Subject: Trial frame, 66 mm pupil distance

Hello,

We supply opticians and eye clinics, and we need an optical trial frame: the spectacle frame a patient wears during an eye test while the examiner tries loose lenses. This one has a fixed pupil distance of 66 mm, within 0.5 mm. Neighbouring sizes in 2 mm steps will follow, so please keep as much as you can common to all of them.

Each eye must take three standard 38 mm trial lenses (ISO 9801, rims up to 2.8 mm thick, up to 10 g each), one in front of the other. The examiner changes one lens without disturbing the others. The clear view through each side should be at least 28 mm.

Cylinder lenses have to be turned to an exact axis. The lenses of each eye should turn together through a full circle, with fine control and no fingers on the glass. The examiner reads the axis in 5 degree steps over at least half a turn. Once set, it must not creep under the weight of the lenses and their handles.

Patients wear the frame for half an hour, so it should weigh less than 35 g empty and be no more than 160 mm wide. It should stay on adult heads up to about 150 mm wide. The temples fold for the test case, each through at least 75 degrees with the other one folded too. Frames do fall off seated patients, so expect drops of about 1.2 m onto a hard floor.

We expect to sell 30,000 a year of this size. It belongs at the cheap end of the market, since clinics buy several sizes at once. The maker is a small plastics moulder with a press shop next door. Assembly is by hand with simple jigs, and there is no money for an automatic line or for elaborate moulds.

Regards,
Purchasing, ophthalmic equipment

# The design

**What a loaded frame has to carry**

Six lenses of 10 g weigh 60 g, twice the frame itself, so the frame has to be light and stiff near the eyes. Each eye carries 0.3 N. The worst case for creep is that whole weight hanging 20 mm off centre on the handles: 0.3 × 20 = 6 N mm. For setting the axis I allow 15 N mm at the control, about 3.5 N at a fingertip on a 4.3 mm radius. Pushing a lens home may load a holder with about 4 N.

**Three lenses on one centre, each free to leave**

A closed cell with a retaining ring centres well, but the front lens must come out before the rear one. Open slots that rely on gravity drop their lenses once the holder turns over, and it must turn a full circle. So each holder has two grooved posts, 140° apart, and a spring finger for each lens on the far side.

The groove floors are flat and touch a 38 mm circle. They are 2.9 mm wide for a 2.8 mm rim, at a pitch of 3.8 mm. Their corners are rounded by only 0.05 mm: on 0.4 mm corners a sharp-edged rim would ride up and could stand 0.45 mm off centre. The ring behind them leaves 31.6 mm clear.

The three fingers are one clip of 0.3 mm stainless spring strip, slit into strips 3.4 mm wide. Unloaded, a finger's tip lies 17 mm from the lens axis. A lens of 19 mm radius therefore bends it 2 mm, and I estimate a force of 0.5 to 0.8 N. At 0.8 N and a lever of 20 mm, the root sees 0.8 × 20 / (3.4 × 0.3² / 6) = about 310 MPa. A lens on its way in bends it further, to an estimated 560 MPa, which hard 301 strip carries.

**Turning the axis from outside the scale**

Turning the holder by its edge puts fingers over the scale and close to the glass. A spur pinion at the edge needs a knob facing the examiner. With its axis about 23 mm from the eye centre, an 8.6 mm knob would cover the ticks.

I lay the shaft radially behind the rim instead, 35° below the horizontal, so that the knob stands below the end piece. A 9-tooth pinion of module 0.5 meshes with 72 face teeth on the back of the holder. At 8 to 1, one 5° step is 40° of knob.

Pinion and shaft are one brass piece, turned, hobbed and nickel-plated, with no joint between gear and shaft. The holder is acetal, which slides well on the seat and the metal plate.

**Keeping an axis where it is put**

With a plain running fit, 0.15 mm of backlash at 18 mm radius is 0.5° of loose axis, and the handles would find it. Only 0.55 mm of depth is free behind the flange, too little for coil springs. A split wave washer of 0.2 mm strip fits there and presses the flange forward onto the scale plate.

I estimate its force at 3.8 N, to be measured. With friction of 0.25 on the plate and 0.2 on the washer, the drag is 3.8 × (0.25 × 19.9 + 0.2 × 17.2) = 32 N mm, against the 6 N mm needed.

A small coil spring under the knob adds drag and takes up the shaft's end play. Its rate is 70,000 × 0.4⁴ / (8 × 3.2³ × 4) = 1.7 N/mm, and 2.4 mm of compression gives 4.1 N.

**A scale that also holds the holder in**

Ticks moulded into the front would still need a separate retainer. One 0.5 mm aluminium plate does both jobs. It overlaps the flange by 1.3 mm and takes the force that parts the gears. It spans 234°, so it grips more than half the circle, and its mouth of 36.6 mm slides past the holder's 36.4 mm neck. The ticks, and numerals 1.3 mm high at every 30°, are coined and filled with black on white paint. A screw head at a long tick would cover its outer end, so three screws stand midway between short ticks and the fourth beyond the last tick.

**A front only 3.3 mm thick**

The front is moulded in ABS, which is light and tough in a fall. It alone carries the 66 mm, so another pupil distance needs only another front. The holder's seat leaves a floor of 1.0 mm, and 0.7 mm under the wave washer. A bead behind the upper rim adds 1.8 mm and carries the grip of the temples across to the bridge. Each rim is open for 42° low on the nose side. The nose arch runs 5.5 mm to the rear as a saddle.

The mould opens front to back and parts in the middle of the rims. Two shaft bores and two hinge holes lie across that draw. Four moving cores would make the mould elaborate, so these holes are drilled in a jig.

**Temples that must pass each other**

The temples are ABS, 2.7 mm thick. They reach 134 mm behind their hinges, which are only 132 mm apart, so a folded tip arrives at the other hinge. Each hinge leans 3° inward, and the tip passes below. A fork squeezes a 3 mm eye under a 1.6 mm screw, which sets the folding friction. The temple's square end butts on the front as the open stop.

**Tooling at 30,000 a year**

This volume pays for moulds for the front, holders, temples, knobs and gear caps, and for dies for the clip, washer and scale plate. The holder's mould needs two jaws for its neck and grooves and a slide for the screw holes; I spend the tooling money there. Spring strip is only bent, never drawn, so the channel in each finger tip is two bent wings. Screws and the M2.5 thrust washers are bought.

**Putting it together by hand**

1. Pass each pinion shaft outward through its housing from the lens opening.
2. Add washer, spring and washer, then press on the knob with the pinion supported.
3. Cement the gear cap behind the pinion. It stops the shaft when the knob is pushed.
4. Lay in the wave washer, with its gap over the key.
5. Screw the clip to the holder and lay the holder in, turning the knob until the teeth mesh.
6. Slide the scale plate in sideways and drive its four screws.
7. Fit the temples.

**Check against the brief**

- Pupil distance 66 ± 0.5 mm: not shown yet. Play of 0.1 mm per eye uses 0.2 mm and leaves 0.3 mm for moulding and rims. With the posts 140° apart, an error of 0.05 mm at both groove floors shifts a lens by 0.05 / cos 70° = 0.15 mm, and two eyes use up the rest. The tolerances of front, grooves and rims must be worked out before release. A sharp-edged 2.8 mm rim reaches the groove floors too: it has (2.9 - 2.8) / 2 = 0.05 mm on each side, as much as the corners take. Corners this sharp weaken the walls between grooves, which the drop must test.
- Common parts: met; only the front changes.
- Three lenses, changed singly: the slots are there; undisturbed neighbours are to be tested. A lens must be pushed fully home, as a rough rim will not snap in by itself.
- Clear view of 28 mm: met, 31.6 mm.
- Full turn: met; nothing on the holder reaches beyond 23 mm from its axis, and the axes are 66 mm apart. The lens handles reach further and are to be tried against the nose.
- Fine control: 8 to 1. I estimate up to 14 N mm at the knob, to be tested.
- Reading: met in part, 210° in 5° ticks with numerals, all clear of the screw heads. The posts and clip hide some ticks as they turn; reading past them has to be tried.
- No creep: met by calculation, 32 against 6 N mm; friction to be tested.
- Under 35 g: met, about 30 g.
- Under 160 mm wide: met, 144 mm.
- Heads of 150 mm: to be tested. I estimate a grip of 0.5 N per temple.
- Folding 75°: met by the first temple, 84°. Missed by the second, which lies on the first at 71.5°. One hinge must stand further to the rear, by how much is to be worked out; its temple then folds last.
- Drop of 1.2 m: likely missed by the temples. The fall brings 0.03 × 9.81 × 1.2 = 0.35 J; stopped within 50 mm on a temple tip, that is 7 N on average, more than the tip bears. The temples must be made stronger, then the whole frame is to be tested.
- Hand assembly: met, with fourteen screws, two press fits and two cemented caps.
- No elaborate moulds: missed in part; the holder moulds need jaws and a slide, and the temples' hinge holes need a side core or drilling. Drilling these and the screw holes in jigs leaves only the jaws, for more handwork. Will the buyer pay for those?
- Cheap: not costed.

The model doesn't have the set-back hinge yet.

Three weak spots are still open. The slim temples see about 14 MPa per newton at the tip, so a sideways knock of 3 to 5 N can bend them for good; they need a thicker or deeper section. A push above about 4 N moves a holder back, by 0.25 mm at most; a shallower seat must shorten that travel. The wave washer also holds the open side of each rim slightly bent, by an estimated 0.2 mm; the rim must be stiffened there, and its creep worked out.

design.py (build123d, millimetres) builds the pieces and their assembly, and ends with product, the parts list, where each made piece names the folder of its shop programs. Its other words: bodies: what moves as one, the first standing still; joins: how the copies of a body hold; joints: a tree, each at 0 in the pose drawn; holds_by: the pair that keeps a setting, or hand, or load; lifted: off the floor for this move; flexible: thin and springy; stops: copies that meet at the end of a range; couples: gears, screws, belts and cables; springs: their two ends; order: each copy with the way it comes from, and how far; show: about six seconds of the product at work; limbs: a latch, tab or flap that bends as part of its piece; yearly: how many are made in a year; spec: the ratings, loads, sizes and flows of such a product.

FILE: design.py
"""Optical trial frame with a fixed pupil distance. Left and right are as the examiner sees them."""
from math import acos, asin, atan2, cos, degrees, pi, radians, sin, tan

from build123d import *


# Front: x across, y up, z toward the examiner, its face on z = 0
PD = 66
FRONT_T = 3.3
DRAFT, END_DRAFT, EDGE_R, CORNER_R = 2, 0.6, 0.5, 0.8
RIM_R, NOSE_RIM_R = 24.7, 23.3
RIM_ENDS = (-88, -130)  # each rim is open low on the nose side
BRIDGE_TOP, BRIDGE_R = 10.2, 12
ARCH_TOP, ARCH_R, BEVEL_W, BEVEL_H = -2.8, 4, 2.1, 1.4
WIDTH, END_ROOT_X, END_ROOT_H, END_TIP_H, END_R = 144, 56, 15.2, 11.6, 3
SEAT_R, SEAT_DEPTH, FLOOR_R = 20.6, 2.3, 16.6
BEAD_R, BEAD_W, BEAD_H, BEAD_SLOPE, BEAD_ENDS = 20.5, 6.6, 1.8, 25, (-17, 176)  # behind each rim, it carries the grip of the temple to the bridge
SADDLE_H, SADDLE_LOW = 5.5, -13  # the arch runs on to the rear and bears on the nose
SADDLE_FOOT, SADDLE_TOP = (0.1, 3.9), (1.6, 3.7)  # its inner and outer face, from the arch

# Drive: lengths along the shaft are measured from the centre of the eye
SHAFT_ANGLE, SHAFT_Z = -35, -4
HOUSING_R, HOUSING_FACE, HOUSING_END = 3.6, 3.9, 33.3
HOOD_R, HOOD_START, HOOD_END, HOOD_EDGE_R = 5.4, 16, 23, 0.5
CAP_R = 4.4
CAP_T, CAP_TOP, GLUE_GAP = 2, 1.2, 0.1  # the cap is cemented in
POCKET_R, POCKET_END = 3.3, 21.2
RELIEF_W, RELIEF_START, RELIEF_END = 3.4, 24.2, 30.5  # the housing is cored from behind and its bore is drilled
SHAFT_D, BORE_D, SHAFT_END, LEAD_IN = 2.5, 2.6, 43, 0.3
STUB_D, STUB_L, KNURL_L, KNURL_H = 2.22, 5.6, 4.5, 0.12  # turned down, so that the raised knurl passes the bore
SHOULDER_D, SHOULDER_L = 3.4, 0.4
MODULE, PRESSURE, RING_TEETH = 0.5, 20, 72
PINION_TEETH, SHIFT, PINION_D, PINION_L, BACKLASH, ROOT_PLAY = 9, 0.4, 5.8, 2.6, 0.15, 0.15  # a turn of the knob is 45 degrees of axis
SPRING_WIRE, SPRING_D, SPRING_COILS, SPRING_FREE = 0.4, 3.6, 4, 6.6  # pulls the pinion onto its shoulder with 4 N
WASHER_BORE, WASHER_D, WASHER_T = 2.7, 5, 0.5  # ISO 7092 M2.5, under each end of the spring
SPRING_SEAT, SPRING_SEAT_D = 38.5, 5.2  # inside the knob
KNOB_START, KNOB_L, KNOB_D, KNOB_TIP_D, KNOB_DOME, KNOB_FLAT_D = 34.6, 10, 8.6, 7.4, 0.7, 1.6
COLLAR_D, COLLAR_L, RIBS, RIB_H = 7.8, 0.9, 28, 0.2
KNOB_BORE_D = 2.2  # pressed home, 0.26 tight on the crests of the knurl

# Lens carrier, on the z of the front
LENS_D, LENS_T = 38, 2.8  # the rim of a trial lens, ISO 9801: across, and its greatest thickness
RING_R, CLEAR_R, RING_Z, LIP_Z, RING_EDGE_R = 20.5, 15.8, 2, 0.9, 0.3
NECK_R, NECK_Z, HUB_R, NOTCH_R = 18.2, 0.8, 17.8, 0.45
SKIRT_R, SKIRT_Z = 16.4, -2.3  # covers the wave washer
NOSE_POST, TEMPLE_POST, POST_IN, POST_OUT, POST_W, POST_TOP = 180, 320, 17, 21, 6, 13.8
CLIP_SEAT = 21.8  # the nose-side post is thicker, so that the screws stay clear of its grooves
SLOTS, SLOT_Z, SLOT_PITCH = 3, 7.8, 3.8
SLOT_PLAY, SLOT_CORNER, SLOT_FLANK = 0.1, 0.05, 5  # a sharp-edged rim must reach the floor between the corners
CARRIER_POSE = {1: 10, -1: -25}

# Wave washer: presses the flange of the carrier onto the scale plate with 4 N, and so holds the axis
WAVE_T, WAVE_IN, WAVE_R, WAVE_FREE = 0.2, 16.6, 17.7, 2.3  # strip, radii and free height
WAVE_ROUND = 0.25  # each crest is rounded off by this share of the rise, R20 when free, so that it flattens evenly
WAVE_SEAT, WAVE_PLAY = -2.6, 0.1  # it lies in a rebate of the seat
KEY_ANGLE, KEY_W, KEY_H, WAVE_GAP = 50, 2, 0.4, 2.4  # a key stands in its gap, beside a scale screw where the seat is stiff, and keeps it from turning

# Lens clip: x across the fingers, y along them, its root on z = 0
CLIP_T, FINGER_W, CLIP_HEEL, CLIP_ROOT, SLIT_START, CLIP_HOLE_D = 0.3, 3.4, 3, 2.5, 5, 1.3
CLIP_R, CLIP_ANGLE, TIP_L = 12, 75, 10.3  # a seated lens bends its finger 2 mm
FLARE_R, FLARE_ANGLE, FLARE_L, FLARE_W = 3.2, 30, 0.5, 2.2
FINGER_ROOT, FINGER_SWING = (5.5, -0.2), 12  # a lens on its way in bends a finger so far
TROUGH_START, TROUGH_END, TROUGH_LEAD = 4.3, 9.7, 1.2  # along the tip
WEB_W, WING_R, WING_ANGLE, WING_RELIEF = 1.1, 1.2, 36, 0.5  # spring strip can't be drawn, so two bent wings form the trough

# Scale plate: angles from the temple side, upward
SCALE_T, SCALE_R, SCALE_IN, SCALE_ENDS, SCALE_CORNER = 0.5, 24.5, 19.2, (-88, 146), 0.8
TICKS, TICK_GROUP, TICK_W, TICK_DEPTH = range(-75, 136, 5), 15, 0.35, 0.15  # coined, and filled with black
TICK_START, TICK_SHORT, TICK_LONG = 19.8, 21.6, 22.4
NUMERAL_STEP, NUMERAL_R = 30, 23.5  # coined like the ticks, outside the long ones
FIGURE_H, FIGURE_W, FIGURE_PITCH, FIGURE_LINE = 1.3, 0.75, 1.05, 0.2
FIGURES = {"0": "abcdef", "1": "bc", "2": "abdeg", "3": "abcdg", "5": "acdfg", "6": "acdefg", "9": "abcdfg"}  # bars: a on top, b to f clockwise from it, g in the middle
SCREW_CIRCLE_R, SCREW_ANGLES = 22.5, (-82.5, -7.5, 52.5, 127.5)  # the heads clear every tick

# Thread-forming screws: thread, pitch, length, head across, head high
SCALE_SCREW = (1.2, 0.3, 3, 1.9, 0.6)
CLIP_SCREW = (1.2, 0.3, 2.5, 1.9, 0.6)
HINGE_SCREW = (1.6, 0.4, 8, 2.5, 0.9)
PILOT_D, FREE_D = 1, 1.4
POST_PILOT_L, PILOT_POINT = 2.4, 0.4  # blind, since a through hole would break into the lens grooves

# Hinge and temple: x outward, y to the rear, z up, from the middle of the hinge
HINGE_X, HINGE_SETBACK = 65.9, 3.6
HINGE_LEAN = 3  # inward, so that a folded temple's tip passes under the other hinge
EYE_R, EYE_H = 2.7, 3  # the screw draws the fork tight on the eye, and so sets the friction
LUG_R, LUG_TOP, LUG_BOTTOM = 2.9, 4.7, -5.4
HEAD_SEAT, HEAD_POCKET_D, HINGE_FREE_D, HINGE_PILOT_D = 3, 3, 1.7, 1.3
TEMPLE_X, TEMPLE_T, TEMPLE_EDGE_R, BOW_START, BOW_R, BOW_ANGLE = 4.35, 2.7, 0.7, 76, 88, 45
TEMPLE_TOP = [(76, 5.3), (93, 4.8), (109, 2.8), (122, 0.9)]
TEMPLE_BOTTOM = [(10, -6.3), (28, -5), (45, -1.4), (61, 0.9), (77, 1.3), (93, 0.3), (109, -2.8), (120, -6.3)]
TIP_CENTRE, TIP_R, TIP_SLOPES = (129, -4.9), 4.8, (-11, -24)
FOLD, SECOND_FOLD = 84, 71.5  # the first temple folds onto the front, the second onto the first

KNOB_LOW = (KNOB_START + KNOB_L) * sin(radians(SHAFT_ANGLE)) - KNOB_TIP_D / 2 * cos(radians(SHAFT_ANGLE))
TIP_X = TEMPLE_X - TEMPLE_T / 2 - BOW_R * (1 - cos(asin((TIP_CENTRE[0] - BOW_START) / BOW_R)))
TIP_LOW = TIP_CENTRE[1] - TIP_R + TIP_X * sin(radians(HINGE_LEAN))
TILT = degrees(atan2(TIP_LOW - KNOB_LOW, TIP_CENTRE[0] + FRONT_T + HINGE_SETBACK + SHAFT_Z))
POSE = Pos(0, 0, -KNOB_LOW * cos(radians(TILT)) - SHAFT_Z * sin(radians(TILT))) * Rot(90 - TILT, 0, 0)

RATIO = PINION_TEETH / RING_TEETH
BASE_R = MODULE * PINION_TEETH / 2 * cos(radians(PRESSURE))
TOOTH_TIPS = MODULE * (PINION_TEETH / 2 + SHIFT - 1)  # of the face gear, from the pinion's axis
HINGE_HOLE = [(HEAD_POCKET_D, HEAD_SEAT), (HINGE_FREE_D, 0), (HINGE_PILOT_D, LUG_BOTTOM - 1)]  # each step runs upward from its level
CARRIER_BACK = SHAFT_Z + TOOTH_TIPS
WAVE_H = CARRIER_BACK - WAVE_SEAT
SPRING_L = SPRING_SEAT - HOUSING_END - 2 * WASHER_T
SCALE_MIDDLE = sum(SCALE_ENDS) / 2
SCALE_MOUTH = 2 * (NECK_R + 0.1)  # passes the neck of the carrier
SLOT_LEVELS = [SLOT_Z + (k - (SLOTS - 1) / 2) * SLOT_PITCH for k in range(SLOTS)]
CLIP_W = (SLOTS - 1) * SLOT_PITCH + FINGER_W
UP = (Align.CENTER, Align.CENTER, Align.MIN)
DOWN = (Align.CENTER, Align.CENTER, Align.MAX)


def polar(r, angle, x=0):
    return (x + r * cos(radians(angle)), r * sin(radians(angle)))


def near(shapes, *points):
    return [shapes.sort_by_distance(point)[0] for point in points]


def eye(side):
    return Pos(side * PD / 2, 0, 0)


def shaft_plane(side):
    """On the front: z runs out along the knob's shaft, x toward the examiner."""
    x, y = polar(1, SHAFT_ANGLE)
    return Plane((side * PD / 2, 0, SHAFT_Z), x_dir=(0, 0, 1), z_dir=(side * x, y, 0))


def hinge_plane(side):
    """On the front: z runs up the hinge screw, y to the rear."""
    x, y = polar(1, side * HINGE_LEAN)
    return Plane((side * HINGE_X, 0, -FRONT_T - HINGE_SETBACK), x_dir=(x, y, 0), z_dir=(-y, x, 0))


def clip_plane(side):
    """On a carrier: the outer face of the nose-side post, with y along the clip."""
    return Plane((-side * CLIP_SEAT, 0, SLOT_Z), x_dir=(0, 0, side), z_dir=(-side, 0, 0))


def clip_holes():
    return [(x * SLOT_PITCH / 2, 0) for x in (-1, 1)]


def dial(side, angle):
    """An angle from the temple side, as an angle from +x."""
    return 90 - side * (90 - angle)


def scale_holes(side):
    return [polar(SCREW_CIRCLE_R, dial(side, a)) for a in SCREW_ANGLES]


def u_shape(r, top):
    """A half round about the shaft, whose drafted sides rise toward the front."""
    half = r / cos(radians(DRAFT)) + top * tan(radians(DRAFT))
    with BuildSketch() as shape:
        with BuildLine():
            arc = CenterArc((0, 0), r, 90 + DRAFT, 180 - 2 * DRAFT)
            Polyline(arc @ 1, (top, -half), (top, half), arc @ 0)
        make_face()
    return shape.sketch


def trough(r, top, start, end):
    """That shape from start to end of the right shaft, with drafted ends."""
    lean = tan(radians(END_DRAFT))
    section = u_shape(r, top)
    with BuildPart() as body:
        with BuildSketch(Plane.XY.offset(start - 1)):
            add(section)
        extrude(amount=end - start + 2)
        with BuildSketch(Plane.XZ):
            Polygon((-10, start + 10 * lean), (10, start - 10 * lean), (10, end + 10 * lean), (-10, end - 10 * lean), align=None)
        extrude(amount=10, both=True, mode=Mode.INTERSECT)
    return shaft_plane(1) * body.part


def gear_pockets():
    """Inside the right hood: the seat of the cap and the room of the pinion."""
    return [trough(CAP_R, -SHAFT_Z, HOOD_START - 1, HOOD_START + CAP_T), trough(POCKET_R, -SHAFT_Z, HOOD_START, POCKET_END)]


def nose_arch(grow):
    """The opening for the nose, made larger by grow."""
    top = ARCH_TOP + grow
    with BuildSketch() as arch:
        with Locations((0, top)):
            Rectangle(PD - RIM_R, RIM_R, align=(Align.CENTER, Align.MAX))
        with Locations(eye(1), eye(-1)):
            Circle(NOSE_RIM_R - grow, mode=Mode.SUBTRACT)
        fillet(arch.vertices().group_by(Axis.Y)[-1], ARCH_R + grow)
    return arch.sketch


def front_outline():
    arch, lean = nose_arch(0), END_TIP_H / 2 * tan(radians(HINGE_LEAN))
    with BuildSketch() as outline:
        Rectangle(PD / 2, 2 * BRIDGE_TOP, align=(Align.MIN, Align.CENTER))
        Polygon((END_ROOT_X, -END_ROOT_H / 2), (WIDTH / 2, -END_TIP_H / 2), (WIDTH / 2 - 2 * lean, END_TIP_H / 2), (END_ROOT_X, END_ROOT_H / 2), align=None)
        with Locations(eye(1)):
            Circle(RIM_R)
            Circle(FLOOR_R, mode=Mode.SUBTRACT)
            Polygon((0, 0), *[polar(1.5 * RIM_R, a) for a in RIM_ENDS[::-1]], align=None, mode=Mode.SUBTRACT)
        add(arch, mode=Mode.SUBTRACT)
        fillet(near(outline.vertices(), (PD / 2 - RIM_R, BRIDGE_TOP)), BRIDGE_R)
        fillet(near(outline.vertices(), (END_ROOT_X, END_ROOT_H / 2)), END_R)
        fillet(near(outline.vertices(), polar(NOSE_RIM_R, RIM_ENDS[1], PD / 2)), ARCH_R / 2)
        corners = [(WIDTH / 2, END_TIP_H), (WIDTH / 2, -END_TIP_H), (END_ROOT_X, -END_ROOT_H / 2), polar(RIM_R, RIM_ENDS[0], PD / 2), *[polar(FLOOR_R, a, PD / 2) for a in RIM_ENDS]]
        fillet(near(outline.vertices(), *corners), CORNER_R)
        mirror(about=Plane.YZ)
    return outline.sketch


def saddle_section(inner, outer, low):
    arch, wall = nose_arch(inner), nose_arch(outer)
    with BuildSketch() as section:
        add(wall)
        add(arch, mode=Mode.SUBTRACT)
        split(bisect_by=Plane.XZ.offset(-low), keep=Keep.BOTTOM)
        fillet(section.vertices().group_by(Axis.Y)[0], CORNER_R)
    return section.face()


def nose_saddle():
    foot, top = saddle_section(*SADDLE_FOOT, SADDLE_LOW), saddle_section(*SADDLE_TOP, SADDLE_LOW + SADDLE_H / 3)
    with BuildPart() as saddle:
        loft([Pos(0, 0, EDGE_R - FRONT_T) * foot, Pos(0, 0, -FRONT_T - SADDLE_H) * top], ruled=True)
        fillet(saddle.faces().sort_by(Axis.Z)[0].edges(), EDGE_R)
    return saddle.part


def rim_bead():
    with BuildPart() as bead:
        with BuildSketch(Plane.XY.offset(-FRONT_T)):
            SlotArc(CenterArc((PD / 2, 0), BEAD_R, BEAD_ENDS[0], BEAD_ENDS[1] - BEAD_ENDS[0], mode=Mode.PRIVATE), BEAD_W)
        extrude(amount=-BEAD_H, taper=BEAD_SLOPE)
        fillet(bead.faces().sort_by(Axis.Z)[0].edges(), 2 * EDGE_R)
    return bead.part


def carrier_seat():
    """The room of the right carrier's flange, and the rebate of its wave washer."""
    with BuildPart() as seat:
        Cylinder(SEAT_R, SEAT_DEPTH, align=DOWN)
        Cylinder(WAVE_R + WAVE_PLAY, -WAVE_SEAT, align=DOWN)
        with Locations(Rot(Z=KEY_ANGLE) * Pos(WAVE_R + 2 * WAVE_PLAY, 0, WAVE_SEAT)):
            Box(KEY_W, KEY_W, KEY_H, align=(Align.MAX, Align.CENTER, Align.MIN), mode=Mode.SUBTRACT)
    return eye(1) * seat.part


def hinge_eye():
    section = u_shape(EYE_R, HINGE_SETBACK)
    with BuildPart() as knuckle:
        with BuildSketch():
            add(section, rotation=-90)
        extrude(amount=EYE_H / 2, both=True)
        chamfer(knuckle.edges() - knuckle.faces().sort_by(Axis.Y)[0].edges() - knuckle.edges().filter_by(Axis.Z), LEAD_IN)
    return hinge_plane(1) * knuckle.part


def make_front(drilled=True):
    middle, parting = Plane.XY.offset(-FRONT_T / 2), -FRONT_T / 2 - SHAFT_Z
    outline, housing, knuckle = front_outline(), u_shape(HOUSING_R, parting), hinge_eye()
    bevel = [Pos(0, 0, -k * BEVEL_H) * nose_arch((1 - k) * BEVEL_W) for k in (0, 1.1)]
    hood = trough(HOOD_R, -SEAT_DEPTH - SHAFT_Z, HOOD_START, HOOD_END)
    ends = hood.faces().sort_by(Axis(shaft_plane(1).origin, shaft_plane(1).z_dir))
    hood = fillet([e for end in (ends[0], ends[-1]) for e in end.edges().sort_by(Axis.Z)[:-1]], HOOD_EDGE_R)
    saddle, bead, seat, pockets = nose_saddle(), rim_bead(), carrier_seat(), gear_pockets()
    with BuildPart() as front:
        with BuildSketch(middle):
            add(outline)
        extrude(amount=FRONT_T / 2)
        draft(front.faces().sort_by(Axis.Z)[1:-1], middle, DRAFT)
        fillet(front.faces().sort_by(Axis.Z)[-1].edges(), EDGE_R)
        mirror(about=middle)
        loft([sketch.face() for sketch in bevel], ruled=True, mode=Mode.SUBTRACT)
        add(saddle)
        split(bisect_by=Plane.YZ)
        # shaft housing, gear hood, bead and hinge eye
        with BuildSketch(shaft_plane(1).offset(POCKET_END - 1)) as section:
            add(housing)
            with Locations((parting, 0)):
                Trapezoid(housing.bounding_box().size.Y, HOUSING_FACE - parting, 90 - DRAFT, rotation=-90, align=(Align.CENTER, Align.MIN))
            fillet(section.vertices().group_by(Axis.X)[-1], EDGE_R)
        extrude(amount=HOUSING_END - POCKET_END + 2)
        for lean in (END_DRAFT, -END_DRAFT):
            with Locations(shaft_plane(1).location * Pos(parting, 0, HOUSING_END) * Rot(Y=lean)):
                Box(4 * HOUSING_R, 3 * HOUSING_R, 2, align=UP, mode=Mode.SUBTRACT)
        add([hood, bead, knuckle])
        # carrier seat, pilot holes, gear pockets, relief, shaft bore and hinge hole
        with Locations(eye(1)):
            with Locations(*scale_holes(1)):
                Cylinder(PILOT_D / 2, FRONT_T, align=DOWN, mode=Mode.SUBTRACT)
        add([seat, *pockets], mode=Mode.SUBTRACT)
        with BuildSketch(Plane.XY.offset(SHAFT_Z + RELIEF_W / 2)):
            with Locations(polar((RELIEF_START + RELIEF_END) / 2, SHAFT_ANGLE, PD / 2)):
                RectangleRounded(RELIEF_END - RELIEF_START, RELIEF_W, EDGE_R, rotation=SHAFT_ANGLE)
        extrude(amount=-2 * HOUSING_R, taper=-END_DRAFT, mode=Mode.SUBTRACT)
        if drilled:
            with Locations(shaft_plane(1).offset(HOOD_START)):
                Cylinder(BORE_D / 2, HOUSING_END, align=UP, mode=Mode.SUBTRACT)
            with Locations(hinge_plane(1)):
                Cylinder(HINGE_FREE_D / 2, 2 * EYE_H, mode=Mode.SUBTRACT)
        mirror(about=Plane.YZ)
    return front.part


def tooth_angle(r):
    """Half the angle that a pinion tooth spans at radius r, in radians."""
    pressure = radians(PRESSURE)
    local = acos(BASE_R / r)
    return (pi / 2 + 2 * SHIFT * tan(pressure)) / PINION_TEETH + tan(pressure) - pressure - tan(local) + local


def face_gap():
    """One gap of the face gear: at each radius, that of the rack which rolls with the pinion there."""
    with BuildPart() as gap:
        for r in (HUB_R, (HUB_R + SEAT_R) / 2, SEAT_R):
            roll = r * RATIO
            slope = tan(acos(BASE_R / roll))
            side = [(roll * tooth_angle(roll) + BACKLASH / 2 + (roll - h) * slope, SHAFT_Z + h) for h in (TOOTH_TIPS, PINION_D / 2 + ROOT_PLAY)]
            with BuildSketch(Plane.YZ.offset(r)):
                Polygon((side[0][0], -FRONT_T), *side, *[(-y, z) for y, z in side[::-1]], (-side[0][0], -FRONT_T), align=None)
        loft()
        with Locations((RING_R, 0, 0)):
            Cylinder(NOTCH_R, FRONT_T, align=DOWN)
    return gap.part


def lens_post(back, way):
    """A post on the +x side of the ring. The floors of its grooves touch the rim of a lens; their draft opens toward way along y."""
    floor = LENS_D / 2 - POST_W / 2 * tan(radians(END_DRAFT))
    depth, half = floor - CLEAR_R, (LENS_T + SLOT_PLAY) / 2
    with BuildPart() as post:
        with BuildSketch(Plane.XY.offset(LIP_Z)):
            with Locations((POST_IN, 0)):
                Trapezoid(POST_W, back - POST_IN, 90 - DRAFT, rotation=-90, align=(Align.CENTER, Align.MIN))
        extrude(amount=POST_TOP - LIP_Z)
        chamfer(post.edges().filter_by(Axis.Y).group_by(Axis.X)[-1].sort_by(Axis.Z)[0], RING_Z - LIP_Z)  # clears the scale screws
        with BuildSketch(Plane.XZ.offset(way * POST_W / 2)) as grooves:
            with Locations(*[(CLEAR_R, z) for z in SLOT_LEVELS]):
                Trapezoid(2 * (half + depth * tan(radians(SLOT_FLANK))), depth, 90 - SLOT_FLANK, rotation=-90, align=(Align.CENTER, Align.MIN))
            fillet(grooves.vertices().group_by(Axis.X)[-1], SLOT_CORNER)
        extrude(amount=-way * POST_W, taper=-END_DRAFT, mode=Mode.SUBTRACT)
    return post.part


def clip_pilots():
    with BuildPart() as pins:
        with Locations(*clip_holes()):
            Cylinder(PILOT_D / 2, POST_PILOT_L + PILOT_POINT, align=DOWN)
        chamfer(pins.edges().group_by(Axis.Z)[0], PILOT_POINT)
    return clip_plane(1) * pins.part

def make_carrier(side):
    gap, pilots = face_gap(), clip_pilots()
    posts = [Rot(Z=NOSE_POST) * lens_post(CLIP_SEAT, -1), Rot(Z=TEMPLE_POST) * lens_post(POST_OUT, 1)]
    with BuildPart() as carrier:
        # skirt, hub, flange, groove for the scale plate and ring
        with BuildSketch(Plane.XZ) as section:
            Polygon((CLEAR_R, SKIRT_Z), (SKIRT_R, SKIRT_Z), (SKIRT_R, CARRIER_BACK), (RING_R, CARRIER_BACK), (RING_R, 0), (NECK_R, 0),
                    (NECK_R, NECK_Z), (RING_R, LIP_Z), (RING_R, RING_Z), (CLEAR_R, RING_Z), align=None)
            fillet(section.vertices().group_by(Axis.Y)[-1], RING_EDGE_R)
        revolve(axis=Axis.Z)
        with PolarLocations(0, RING_TEETH):
            add(gap, mode=Mode.SUBTRACT)
        add(posts)
        add(pilots, mode=Mode.SUBTRACT)
    return carrier.part if side > 0 else mirror(carrier.part, about=Plane.YZ)


def wave_line(height):
    """The underside, seen along y: its corners, and the radius that rounds them. Two long bends across the ring give it three smooth waves."""
    bend, rise = (WAVE_IN + WAVE_R) / 4, height - WAVE_T
    over = WAVE_ROUND * rise
    inner, outer = (rise + 2 * over) / (2 * bend), (rise + over) / (WAVE_R - bend)
    return [(-WAVE_R, rise), (-bend, -over), (bend, rise + over), (WAVE_R, 0)], 2 * over / (inner * outer)

def make_wave_washer():
    line, radius = wave_line(WAVE_H)
    with BuildPart() as washer:
        with BuildSketch():
            Circle(WAVE_R)
            Circle(WAVE_IN, mode=Mode.SUBTRACT)
            Rectangle(WAVE_R, WAVE_GAP, align=(Align.MIN, Align.CENTER), mode=Mode.SUBTRACT)
        extrude(amount=WAVE_FREE)
        with BuildSketch(Plane.XZ) as wave:
            Polygon(*line, *[(x, z + WAVE_T) for x, z in line[::-1]], align=None)
            fillet(wave.vertices().sort_by(Axis.X)[2:-2], radius)
        extrude(amount=RING_R, both=True, mode=Mode.INTERSECT)
    return washer.part


def make_pinion_shaft():
    """z = 0 is the shoulder that bears in the gear pocket. The stub at the far end is knurled."""
    flank = [(r, degrees(tooth_angle(r))) for r in (BASE_R + (PINION_D / 2 - BASE_R) * (k / 5) ** 2 for k in range(6))]
    with BuildSketch() as tooth:
        with BuildLine():
            low, high = [Spline(*[polar(r, way * a) for r, a in flank]) for way in (-1, 1)]
            ThreePointArc(low @ 1, (PINION_D / 2, 0), high @ 1)
            Polyline(high @ 0, (0, 0), low @ 0)
        make_face()
    with BuildPart() as shaft:
        Cylinder(SHAFT_D / 2, SHAFT_END - STUB_L - POCKET_END, align=UP)
        Cylinder(STUB_D / 2, SHAFT_END - POCKET_END, align=UP)
        chamfer(shaft.edges().sort_by(Axis.Z)[-1], LEAD_IN)
        Cylinder(SHOULDER_D / 2, SHOULDER_L, align=DOWN)
        with BuildSketch(Plane.XY.offset(-SHOULDER_L)):
            Circle(TOOTH_TIPS - MODULE / 4)
            with PolarLocations(0, PINION_TEETH):
                add(tooth.sketch)
        extrude(amount=-PINION_L)
    return shaft.part


def make_knob():
    with BuildSketch() as ribbed:
        Polygon(*[polar(KNOB_D / 2 - k % 2 * RIB_H, k * 180 / RIBS) for k in range(2 * RIBS)], align=None)
        fillet(ribbed.vertices(), 2 * RIB_H)
    tip = scale(ribbed.sketch, KNOB_TIP_D / KNOB_D, about=(0, 0, 0))
    with BuildPart() as knob:
        loft([Pos(0, 0, COLLAR_L) * ribbed.face(), Pos(0, 0, KNOB_L) * tip.face()], ruled=True)
        with Locations((0, 0, KNOB_L)):
            Cone(KNOB_TIP_D / 2 - 2 * RIB_H, KNOB_FLAT_D / 2, KNOB_DOME, align=UP)
        Cylinder(COLLAR_D / 2, COLLAR_L, align=UP)
        chamfer(knob.edges().sort_by(Axis.Z)[0], RIB_H)
        with Locations(-Plane.XY):
            CounterBoreHole(KNOB_BORE_D / 2, SPRING_SEAT_D / 2, SPRING_SEAT - KNOB_START, SHAFT_END - KNOB_START)
        chamfer(knob.edges().filter_by(GeomType.CIRCLE).filter_by_position(Axis.Z, 1, KNOB_L / 2).sort_by(SortBy.RADIUS)[0], RIB_H)
    return knob.part


def make_drag_spring():
    with BuildPart() as spring:
        Cylinder(SPRING_D / 2, SPRING_L, align=UP)
        Hole(SPRING_D / 2 - SPRING_WIRE)
    return spring.part


def make_thrust_washer():
    with BuildPart() as washer:
        Cylinder(WASHER_D / 2, WASHER_T, align=UP)
        Hole(WASHER_BORE / 2)
    return washer.part


def make_gear_cap():
    """Shuts the mouth of the hood, and stops the pinion when the knob is pushed in."""
    section = u_shape(CAP_R - GLUE_GAP, CAP_TOP)
    with BuildPart() as cap:
        with BuildSketch():
            add(section)
        extrude(amount=CAP_T - GLUE_GAP)
    return cap.part


def finger_trough():
    """About the middle of the strip, y along the tip. The wings taper at the far end, and so lead the rim of a lens in."""
    radius = WING_R + CLIP_T / 2
    with BuildPart() as wings:
        with BuildSketch(Plane.XZ.offset(-TROUGH_START)):
            with BuildLine():
                web = Line((0, 0), (WEB_W / 2, 0))
                bend = JernArc(web @ 1, web % 1, radius, -WING_ANGLE)
                Line(bend @ 1, bend @ 1 + (bend % 1) * ((FINGER_W - WEB_W) / 2 - bend.length))
                mirror(about=Plane.YZ)
            trace(line_width=CLIP_T)
        extrude(amount=TROUGH_START - TROUGH_END)
        with BuildSketch():
            half = [(SLOT_PITCH / 2, 0), (SLOT_PITCH / 2, TROUGH_END - TROUGH_LEAD * (SLOT_PITCH - WEB_W) / (FINGER_W - WEB_W)), (WEB_W / 2, TROUGH_END)]
            Polygon(*half, *[(-x, y) for x, y in half[::-1]], align=None)
        extrude(amount=radius, both=True, mode=Mode.INTERSECT)
    return wings.part


def make_lens_clip():
    mid, wings = CLIP_T / 2, finger_trough()
    with BuildLine() as path:
        root = Line((-CLIP_HEEL, mid), (CLIP_ROOT, mid))
        bow = JernArc(root @ 1, root % 1, CLIP_R + mid, -CLIP_ANGLE)
        tip = Line(bow @ 1, bow @ 1 + (bow % 1) * TIP_L)
        flare = JernArc(tip @ 1, tip % 1, FLARE_R + mid, FLARE_ANGLE)
        Line(flare @ 1, flare @ 1 + (flare % 1) * FLARE_L)
    tips = Pos(Plane.YZ.from_local_coords(tip @ 0)) * Rot(X=-CLIP_ANGLE)
    slit = Pos(0, CLIP_ROOT, -CLIP_R) * Rot(X=-degrees((SLIT_START - CLIP_ROOT) / (CLIP_R + mid)))
    with BuildPart() as clip:
        with BuildSketch(Plane.XZ.offset(CLIP_HEEL)):
            Rectangle(CLIP_W, CLIP_T, align=(Align.CENTER, Align.MIN))
        sweep(path=Plane.YZ * path.wire())
        with BuildSketch(slit):
            with GridLocations(SLOT_PITCH, 0, SLOTS - 1, 1):
                SlotOverall(2 * CLIP_R, SLOT_PITCH - FINGER_W, rotation=90, align=(Align.MIN, Align.CENTER))
        extrude(amount=2 * CLIP_R, both=True, mode=Mode.SUBTRACT)
        # each tip narrows to the web that carries its wings, and ends in the flare
        with BuildSketch(tips):
            with GridLocations(SLOT_PITCH, 0, SLOTS + 1, 1):
                with Locations((0, TROUGH_START - WING_RELIEF)):
                    RectangleRounded(SLOT_PITCH - WEB_W, TROUGH_END - TROUGH_START + 2 * WING_RELIEF, WING_RELIEF / 2, align=(Align.CENTER, Align.MIN))
                with Locations((0, TROUGH_END)):
                    Rectangle(SLOT_PITCH - FLARE_W, TIP_L, align=(Align.CENTER, Align.MIN))
        extrude(amount=FLARE_R, both=True, mode=Mode.SUBTRACT)
        with Locations(tips):
            with GridLocations(SLOT_PITCH, 0, SLOTS, 1):
                add(wings)
        with Locations(*clip_holes()):
            Cylinder(CLIP_HOLE_D / 2, CLIP_T, align=UP, mode=Mode.SUBTRACT)
    return clip.part


def tick(end):
    with BuildPart() as groove:
        with BuildSketch(Plane.XY.offset(SCALE_T - TICK_DEPTH)):
            with Locations(((TICK_START + end) / 2, 0)):
                SlotCenterToCenter(end - TICK_START, TICK_W - 2 * TICK_DEPTH)
        extrude(amount=TICK_DEPTH, taper=-45)
    return groove.part


def ticks(side):
    short, long = tick(TICK_SHORT), tick(TICK_LONG)
    return [Rot(Z=dial(side, a)) * (short if a % TICK_GROUP else long) for a in TICKS]


def numeral(text):
    """The figures of one numeral, about its middle."""
    x, y = (FIGURE_W - FIGURE_LINE) / 2, (FIGURE_H - FIGURE_LINE) / 2
    bars = dict(zip("abcdefg", [(0, y), (x, y / 2), (x, -y / 2), (0, -y), (-x, -y / 2), (-x, y / 2), (0, 0)]))
    with BuildPart() as figures:
        with BuildSketch(Plane.XY.offset(SCALE_T - TICK_DEPTH)):
            for k, figure in enumerate(text):
                for bar in FIGURES[figure]:
                    with Locations((bars[bar][0] + (k - (len(text) - 1) / 2) * FIGURE_PITCH, bars[bar][1])):
                        Rectangle(*((FIGURE_W, FIGURE_LINE) if bar in "adg" else (FIGURE_LINE, y + FIGURE_LINE)))
        extrude(amount=TICK_DEPTH)
    return figures.part.solids()


def numerals(side):
    """The axis, counted anticlockwise from the examiner's right. Those in the lower half are turned over, to read upright."""
    angles = [dial(side, a) for a in TICKS if a % NUMERAL_STEP == 0]
    return [Pos(*polar(NUMERAL_R, t), 0) * Rot(Z=t + (90 if t % 360 > 180 else -90)) * figure for t in angles for figure in numeral(str(t % 180))]


def make_scale_plate(side):
    marks = ticks(side) + numerals(side)
    with BuildPart() as plate:
        with BuildSketch() as outline:
            Circle(SCALE_R)
            Circle(SCALE_IN, mode=Mode.SUBTRACT)
            Polygon((0, 0), *[polar(3 * SCALE_R, dial(side, a)) for a in SCALE_ENDS[::-side]], align=None, mode=Mode.SUBTRACT)
            Rectangle(SCALE_R, SCALE_MOUTH, rotation=dial(side, SCALE_MIDDLE), align=(Align.MAX, Align.CENTER), mode=Mode.SUBTRACT)
            fillet([v for v in outline.vertices() if abs(v.Y) > 1], SCALE_CORNER)
            with Locations(*scale_holes(side)):
                Circle(FREE_D / 2, mode=Mode.SUBTRACT)
        extrude(amount=SCALE_T)
        add(marks, mode=Mode.SUBTRACT)
    return plate.part


def temple_plan():
    """The bow of the right temple, seen from above."""
    centre, inner, outer = (TEMPLE_X - BOW_R, BOW_START), -TEMPLE_T / 2, TEMPLE_T / 2
    with BuildSketch() as plan:
        with BuildLine():
            arcs = [CenterArc(centre, BOW_R + offset, 0, BOW_ANGLE) for offset in (inner, outer)]
            Polyline(arcs[0] @ 0, (TEMPLE_X + inner, -2 * HINGE_SETBACK), (TEMPLE_X + outer, -2 * HINGE_SETBACK), arcs[1] @ 0)
            Line(arcs[0] @ 1, arcs[1] @ 1)
        make_face()
    return plan.sketch


def hinge_fork():
    lug = u_shape(LUG_R, TEMPLE_X - 0.5)
    with BuildPart() as fork:
        with BuildSketch(Plane.XY.offset(LUG_BOTTOM)):
            add(lug)
        extrude(amount=LUG_TOP - LUG_BOTTOM)
        draft(fork.faces().filter_by(Axis.Z), -Plane.YZ, END_DRAFT)
        Box(2 * TEMPLE_X, 2 * TEMPLE_X, EYE_H, mode=Mode.SUBTRACT)
        for diameter, z in HINGE_HOLE:
            with Locations((0, 0, z)):
                Cylinder(diameter / 2, END_ROOT_H, align=UP, mode=Mode.SUBTRACT)
    return fork.part


def make_temple(side):
    plan, fork = temple_plan(), hinge_fork()
    with BuildPart() as temple:
        with BuildSketch(Plane.YZ):
            with BuildLine():
                tip = CenterArc(TIP_CENTRE, TIP_R, TIP_SLOPES[1] - 90, 180 + TIP_SLOPES[0] - TIP_SLOPES[1])
                top = Spline(*TEMPLE_TOP, tip @ 1, tangents=[(1, 0), -(tip % 1)])
                bottom = Spline(*TEMPLE_BOTTOM, tip @ 0, tangents=[(1, 0), tip % 0])
                Polyline(top @ 0, (-HINGE_SETBACK, TEMPLE_TOP[0][1]), (-HINGE_SETBACK, TEMPLE_BOTTOM[0][1]), bottom @ 0)
            make_face()
        extrude(amount=PD / 2, both=True)
        extrude(plan, amount=END_ROOT_H, both=True, mode=Mode.INTERSECT)
        flanks = [f for f in temple.faces() if abs(f.normal_at().X) > 0.5]
        fillet([e for e in temple.edges() if sum(e in f.edges() for f in flanks) == 1 and e.center().Y > 0], TEMPLE_EDGE_R)
        add(fork)
    return temple.part if side > 0 else mirror(temple.part, about=Plane.YZ)


def make_screw(d, pitch, length, head_d, head_h):
    with BuildPart() as screw:
        Cylinder(head_d / 2, head_h, align=UP)
        fillet(screw.edges().sort_by(Axis.Z)[-1], 0.6 * head_h)
        with BuildSketch(Plane.XY.offset(head_h)):
            Rectangle(0.6 * head_d, 0.15 * head_d)
            Rectangle(0.15 * head_d, 0.6 * head_d)
        extrude(amount=-0.7 * head_h, mode=Mode.SUBTRACT)
        Cylinder(d / 2, length, align=DOWN)
        chamfer(screw.edges().sort_by(Axis.Z)[0], 0.6 * pitch)
    return screw.part


def on_eye(side):
    return POSE * eye(side)


def on_carrier(side):
    return on_eye(side) * Rot(Z=CARRIER_POSE[side])


def on_clip(side):
    return on_carrier(side) * clip_plane(side).location


def on_shaft(side, r=0):
    return POSE * shaft_plane(side).offset(r).location


def on_hinge(side, z=0):
    return POSE * hinge_plane(side).offset(z).location


if __name__ == "__main__":
    shaft, knob, spring, cap, clip = make_pinion_shaft(), make_knob(), make_drag_spring(), make_gear_cap(), make_lens_clip()
    wave, washer = make_wave_washer(), make_thrust_washer()
    scale_screw, clip_screw, hinge_screw = make_screw(*SCALE_SCREW), make_screw(*CLIP_SCREW), make_screw(*HINGE_SCREW)
    sides = (-1, 1)
    assembly = Compound(children=[
        POSE * make_front(),  # Front-1
        on_carrier(-1) * make_carrier(-1),  # Left carrier-1
        on_carrier(1) * make_carrier(1),  # Right carrier-1
        on_eye(-1) * make_scale_plate(-1),  # Left scale plate-1
        on_eye(1) * make_scale_plate(1),  # Right scale plate-1
        on_hinge(-1) * make_temple(-1),  # Left temple-1
        on_hinge(1) * make_temple(1),  # Right temple-1
        *[on_clip(s) * clip for s in sides],  # Lens clip
        *[on_shaft(s, POCKET_END) * shaft for s in sides],  # Pinion shaft
        *[on_eye(s) * Pos(0, 0, WAVE_SEAT) * Rot(Z=dial(s, KEY_ANGLE)) * wave for s in sides],  # Wave washer
        *[on_shaft(s, HOUSING_END + WASHER_T) * spring for s in sides],  # Drag spring
        *[on_shaft(s, r) * washer for s in sides for r in (HOUSING_END, SPRING_SEAT - WASHER_T)],  # Thrust washer
        *[on_shaft(s, KNOB_START) * knob for s in sides],  # Knob
        *[on_shaft(s, HOOD_START) * cap for s in sides],  # Gear cap
        *[on_clip(s) * Pos(*xy, CLIP_T) * clip_screw for s in sides for xy in clip_holes()],  # Clip screw
        *[on_eye(s) * Pos(*xy, SCALE_T) * scale_screw for s in sides for xy in scale_holes(s)],  # Scale screw
        *[on_hinge(s, HEAD_SEAT) * hinge_screw for s in sides],  # Hinge screw
    ])


def at(place, *point):
    return list((place * Pos(*point or (0, 0, 0))).position)


def way(place, *vector):
    return at(Location((0, 0, 0), place.orientation), *vector or (0, 0, 1))


def bought_screw(d, pitch, length, head_d, head_h):
    return {"bought": f"thread-forming micro screw {d} x {length}, pan head {head_d}, cross recess, stainless", "material": "stainless steel 304", "finish": "stainless steel",
            "threads": [{"male": True, "d": d, "pitch": -pitch, "from": [0, 0, 0], "to": [0, 0, -length]}]}


GREY = "#78797c plastic"
EYES = [(-1, "left", "Left", 1), (1, "right", "Right", 2)]

product = {
    "name": "Optical trial frame",
    "yearly": 30000,
    "pieces": {
        "Front": {"folder": "front", "material": "ABS", "finish": GREY},
        **{f"{Name} carrier": {"folder": f"{name}_carrier", "material": "acetal (POM)", "finish": GREY} for s, name, Name, n in EYES},
        **{f"{Name} scale plate": {"folder": f"{name}_scale_plate", "material": "aluminium 5052-H32", "finish": "white paint"} for s, name, Name, n in EYES},
        **{f"{Name} temple": {"folder": f"{name}_temple", "material": "ABS", "finish": GREY} for s, name, Name, n in EYES},
        "Lens clip": {"folder": "lens_clip", "material": "stainless spring steel 301", "finish": "stainless steel", "flexible": True},
        "Wave washer": {"folder": "wave_washer", "material": "stainless spring steel 301", "finish": "stainless steel", "flexible": True},
        "Pinion shaft": {"folder": "pinion_shaft", "material": "brass C360", "finish": "nickel"},
        "Drag spring": {"folder": "drag_spring", "material": "stainless steel 304", "finish": "stainless steel"},
        "Knob": {"folder": "knob", "material": "ABS", "finish": GREY},
        "Gear cap": {"folder": "gear_cap", "material": "ABS", "finish": "black plastic"},
        "Thrust washer": {"bought": "plain washer ISO 7092 M2.5, 2.7 x 5 x 0.5, stainless", "material": "stainless steel 304", "finish": "stainless steel"},
        "Clip screw": bought_screw(*CLIP_SCREW),
        "Scale screw": bought_screw(*SCALE_SCREW),
        "Hinge screw": bought_screw(*HINGE_SCREW),
    },
    "bodies": {
        "front": ["Front-1"],
        **{f"{name} carrier": [f"{Name} carrier-1", f"Lens clip-{n}", f"Clip screw-{2 * n - 1}", f"Clip screw-{2 * n}"] for s, name, Name, n in EYES},
        **{f"{name} knob": [f"Knob-{n}", f"Pinion shaft-{n}", f"Thrust washer-{2 * n}"] for s, name, Name, n in EYES},
        **{f"{name} temple": [f"{Name} temple-1", f"Hinge screw-{n}"] for s, name, Name, n in EYES},
    },
    "joins": [join for n in (1, 2) for join in ([f"Knob-{n}", f"Pinion shaft-{n}", "press"], [f"Gear cap-{n}", "Front-1", "glue"])],
    "joints": [joint for s, name, Name, n in EYES for joint in (
        {"name": f"{name} knob", "type": "hinge", "on": "front", "moves": f"{name} knob", "at": at(on_shaft(s, POCKET_END)), "axis": way(on_shaft(s)),
         "holds_by": [f"Pinion shaft-{n}", "Front-1"]},
        {"name": f"{name} axis", "type": "hinge", "on": "front", "moves": f"{name} carrier", "at": at(on_eye(s)), "axis": way(on_eye(s)),
         "holds_by": [f"Wave washer-{n}", f"{Name} carrier-1"]},
        {"name": f"{name} fold", "type": "hinge", "on": "front", "moves": f"{name} temple", "at": at(on_hinge(s)), "axis": way(on_hinge(s), 0, 0, s),
         "range": [0, FOLD], "holds_by": [f"{Name} temple-1", "Front-1"], "lifted": True})],  # whichever folds second stops at SECOND_FOLD
    "stops": [{"joint": f"{name} fold", "at": 0, "between": [f"{Name} temple-1", "Front-1"]} for s, name, Name, n in EYES],
    "couples": [{"follows": f"{name} axis", "drive": f"{name} knob", "ratio": -RATIO, "between": [f"{Name} carrier-1", f"Pinion shaft-{n}"]} for s, name, Name, n in EYES],
    "springs": [{"copy": f"Drag spring-{n}", "from": ["front", at(on_shaft(s, HOUSING_END + WASHER_T))], "to": [f"{name} knob", at(on_shaft(s, SPRING_SEAT - WASHER_T))]} for s, name, Name, n in EYES],
    "limbs": [{"name": f"{name} finger {k}", "of": f"Lens clip-{n}", "box": [[x - SLOT_PITCH / 2, FINGER_ROOT[0], -2 * CLIP_R], [x + SLOT_PITCH / 2, 2 * CLIP_R, CLIP_T]],
               "at": at(on_clip(s), x, *FINGER_ROOT), "axis": way(on_clip(s), 1, 0, 0), "range": [0, FINGER_SWING]}  # a finger bends along its whole bow
              for s, name, Name, n in EYES for k, x in enumerate((z - SLOT_Z for z in SLOT_LEVELS), 1)],

    "order": [{"put": ["Front-1"]}, *[step for s, name, Name, n in EYES for step in (
        {"put": [f"Pinion shaft-{n}"], "path": [way(on_shaft(s), 0, 0, HOOD_START - SHAFT_END - 2), way(POSE, 0, 0, 15)]},
        *[{"put": [copy], "from": way(on_shaft(s)), "travel": 15} for copy in (f"Thrust washer-{2 * n - 1}", f"Drag spring-{n}", f"Thrust washer-{2 * n}", f"Knob-{n}")],
        {"put": [f"Gear cap-{n}"], "from": way(POSE), "travel": 15},
        {"put": [f"Wave washer-{n}"], "from": way(POSE), "travel": 15},
        {"group": f"{name} holder", "steps": [
            {"put": [f"{Name} carrier-1"]},
            {"put": [f"Lens clip-{n}"], "from": way(POSE), "travel": 15},
            {"put": [f"Clip screw-{2 * n - k}" for k in (1, 0)], "from": way(on_clip(s)), "travel": 8}]},
        {"put": [f"@{name} holder"], "from": way(POSE), "travel": 20},
        {"put": [f"{Name} scale plate-1"], "from": way(POSE, *polar(1, dial(s, SCALE_MIDDLE)), 0), "travel": 50},
        {"put": [f"Scale screw-{4 * n - k}" for k in (3, 2, 1, 0)], "from": way(POSE), "travel": 20},
        {"put": [f"{Name} temple-1"], "from": way(on_hinge(s), s, 0, 0), "travel": 30},
        {"put": [f"Hinge screw-{n}"], "from": way(on_hinge(s)), "travel": 15})]],
    "spec": {"size": [WIDTH, None, None], "grams": 30, "use": "worn, handheld", "drop_mm": 1200,  # from the face of a seated patient
             "work": [{"drive": f"{name} knob", "by": "finger", "out": f"{name} axis", "travel": 360 * RATIO, "newtons": 10} for s, name, Name, n in EYES],
             "loads": [*[{"joint": f"{name} knob", "newton_metres": 0.015} for s, name, Name, n in EYES],
                       *[{"on": f"{Name} carrier-1", "newtons": 4, "way": way(POSE, 0, -1, 0)} for s, name, Name, n in EYES],
                       *[{"on": f"{Name} temple-1", "newtons": 0.5, "way": [s, 0, 0], "at": at(on_hinge(s), s * TIP_X, *TIP_CENTRE)} for s, name, Name, n in EYES]]},
    "show": [
        {"move": {"left finger 3": FINGER_SWING}, "seconds": 0.4},
        {"move": {"left finger 3": 0}, "seconds": 0.4},
        {"move": {"left knob": 720, "right knob": -720}, "seconds": 1.6},
        {"move": {"left knob": 0, "right knob": 0}, "seconds": 1.2},
        {"move": {"left fold": FOLD}, "seconds": 0.7},
        {"move": {"right fold": SECOND_FOLD}, "seconds": 0.7},
        {"move": {"right fold": 0}, "seconds": 0.6},
        {"move": {"left fold": 0}, "seconds": 0.6},
    ],
}
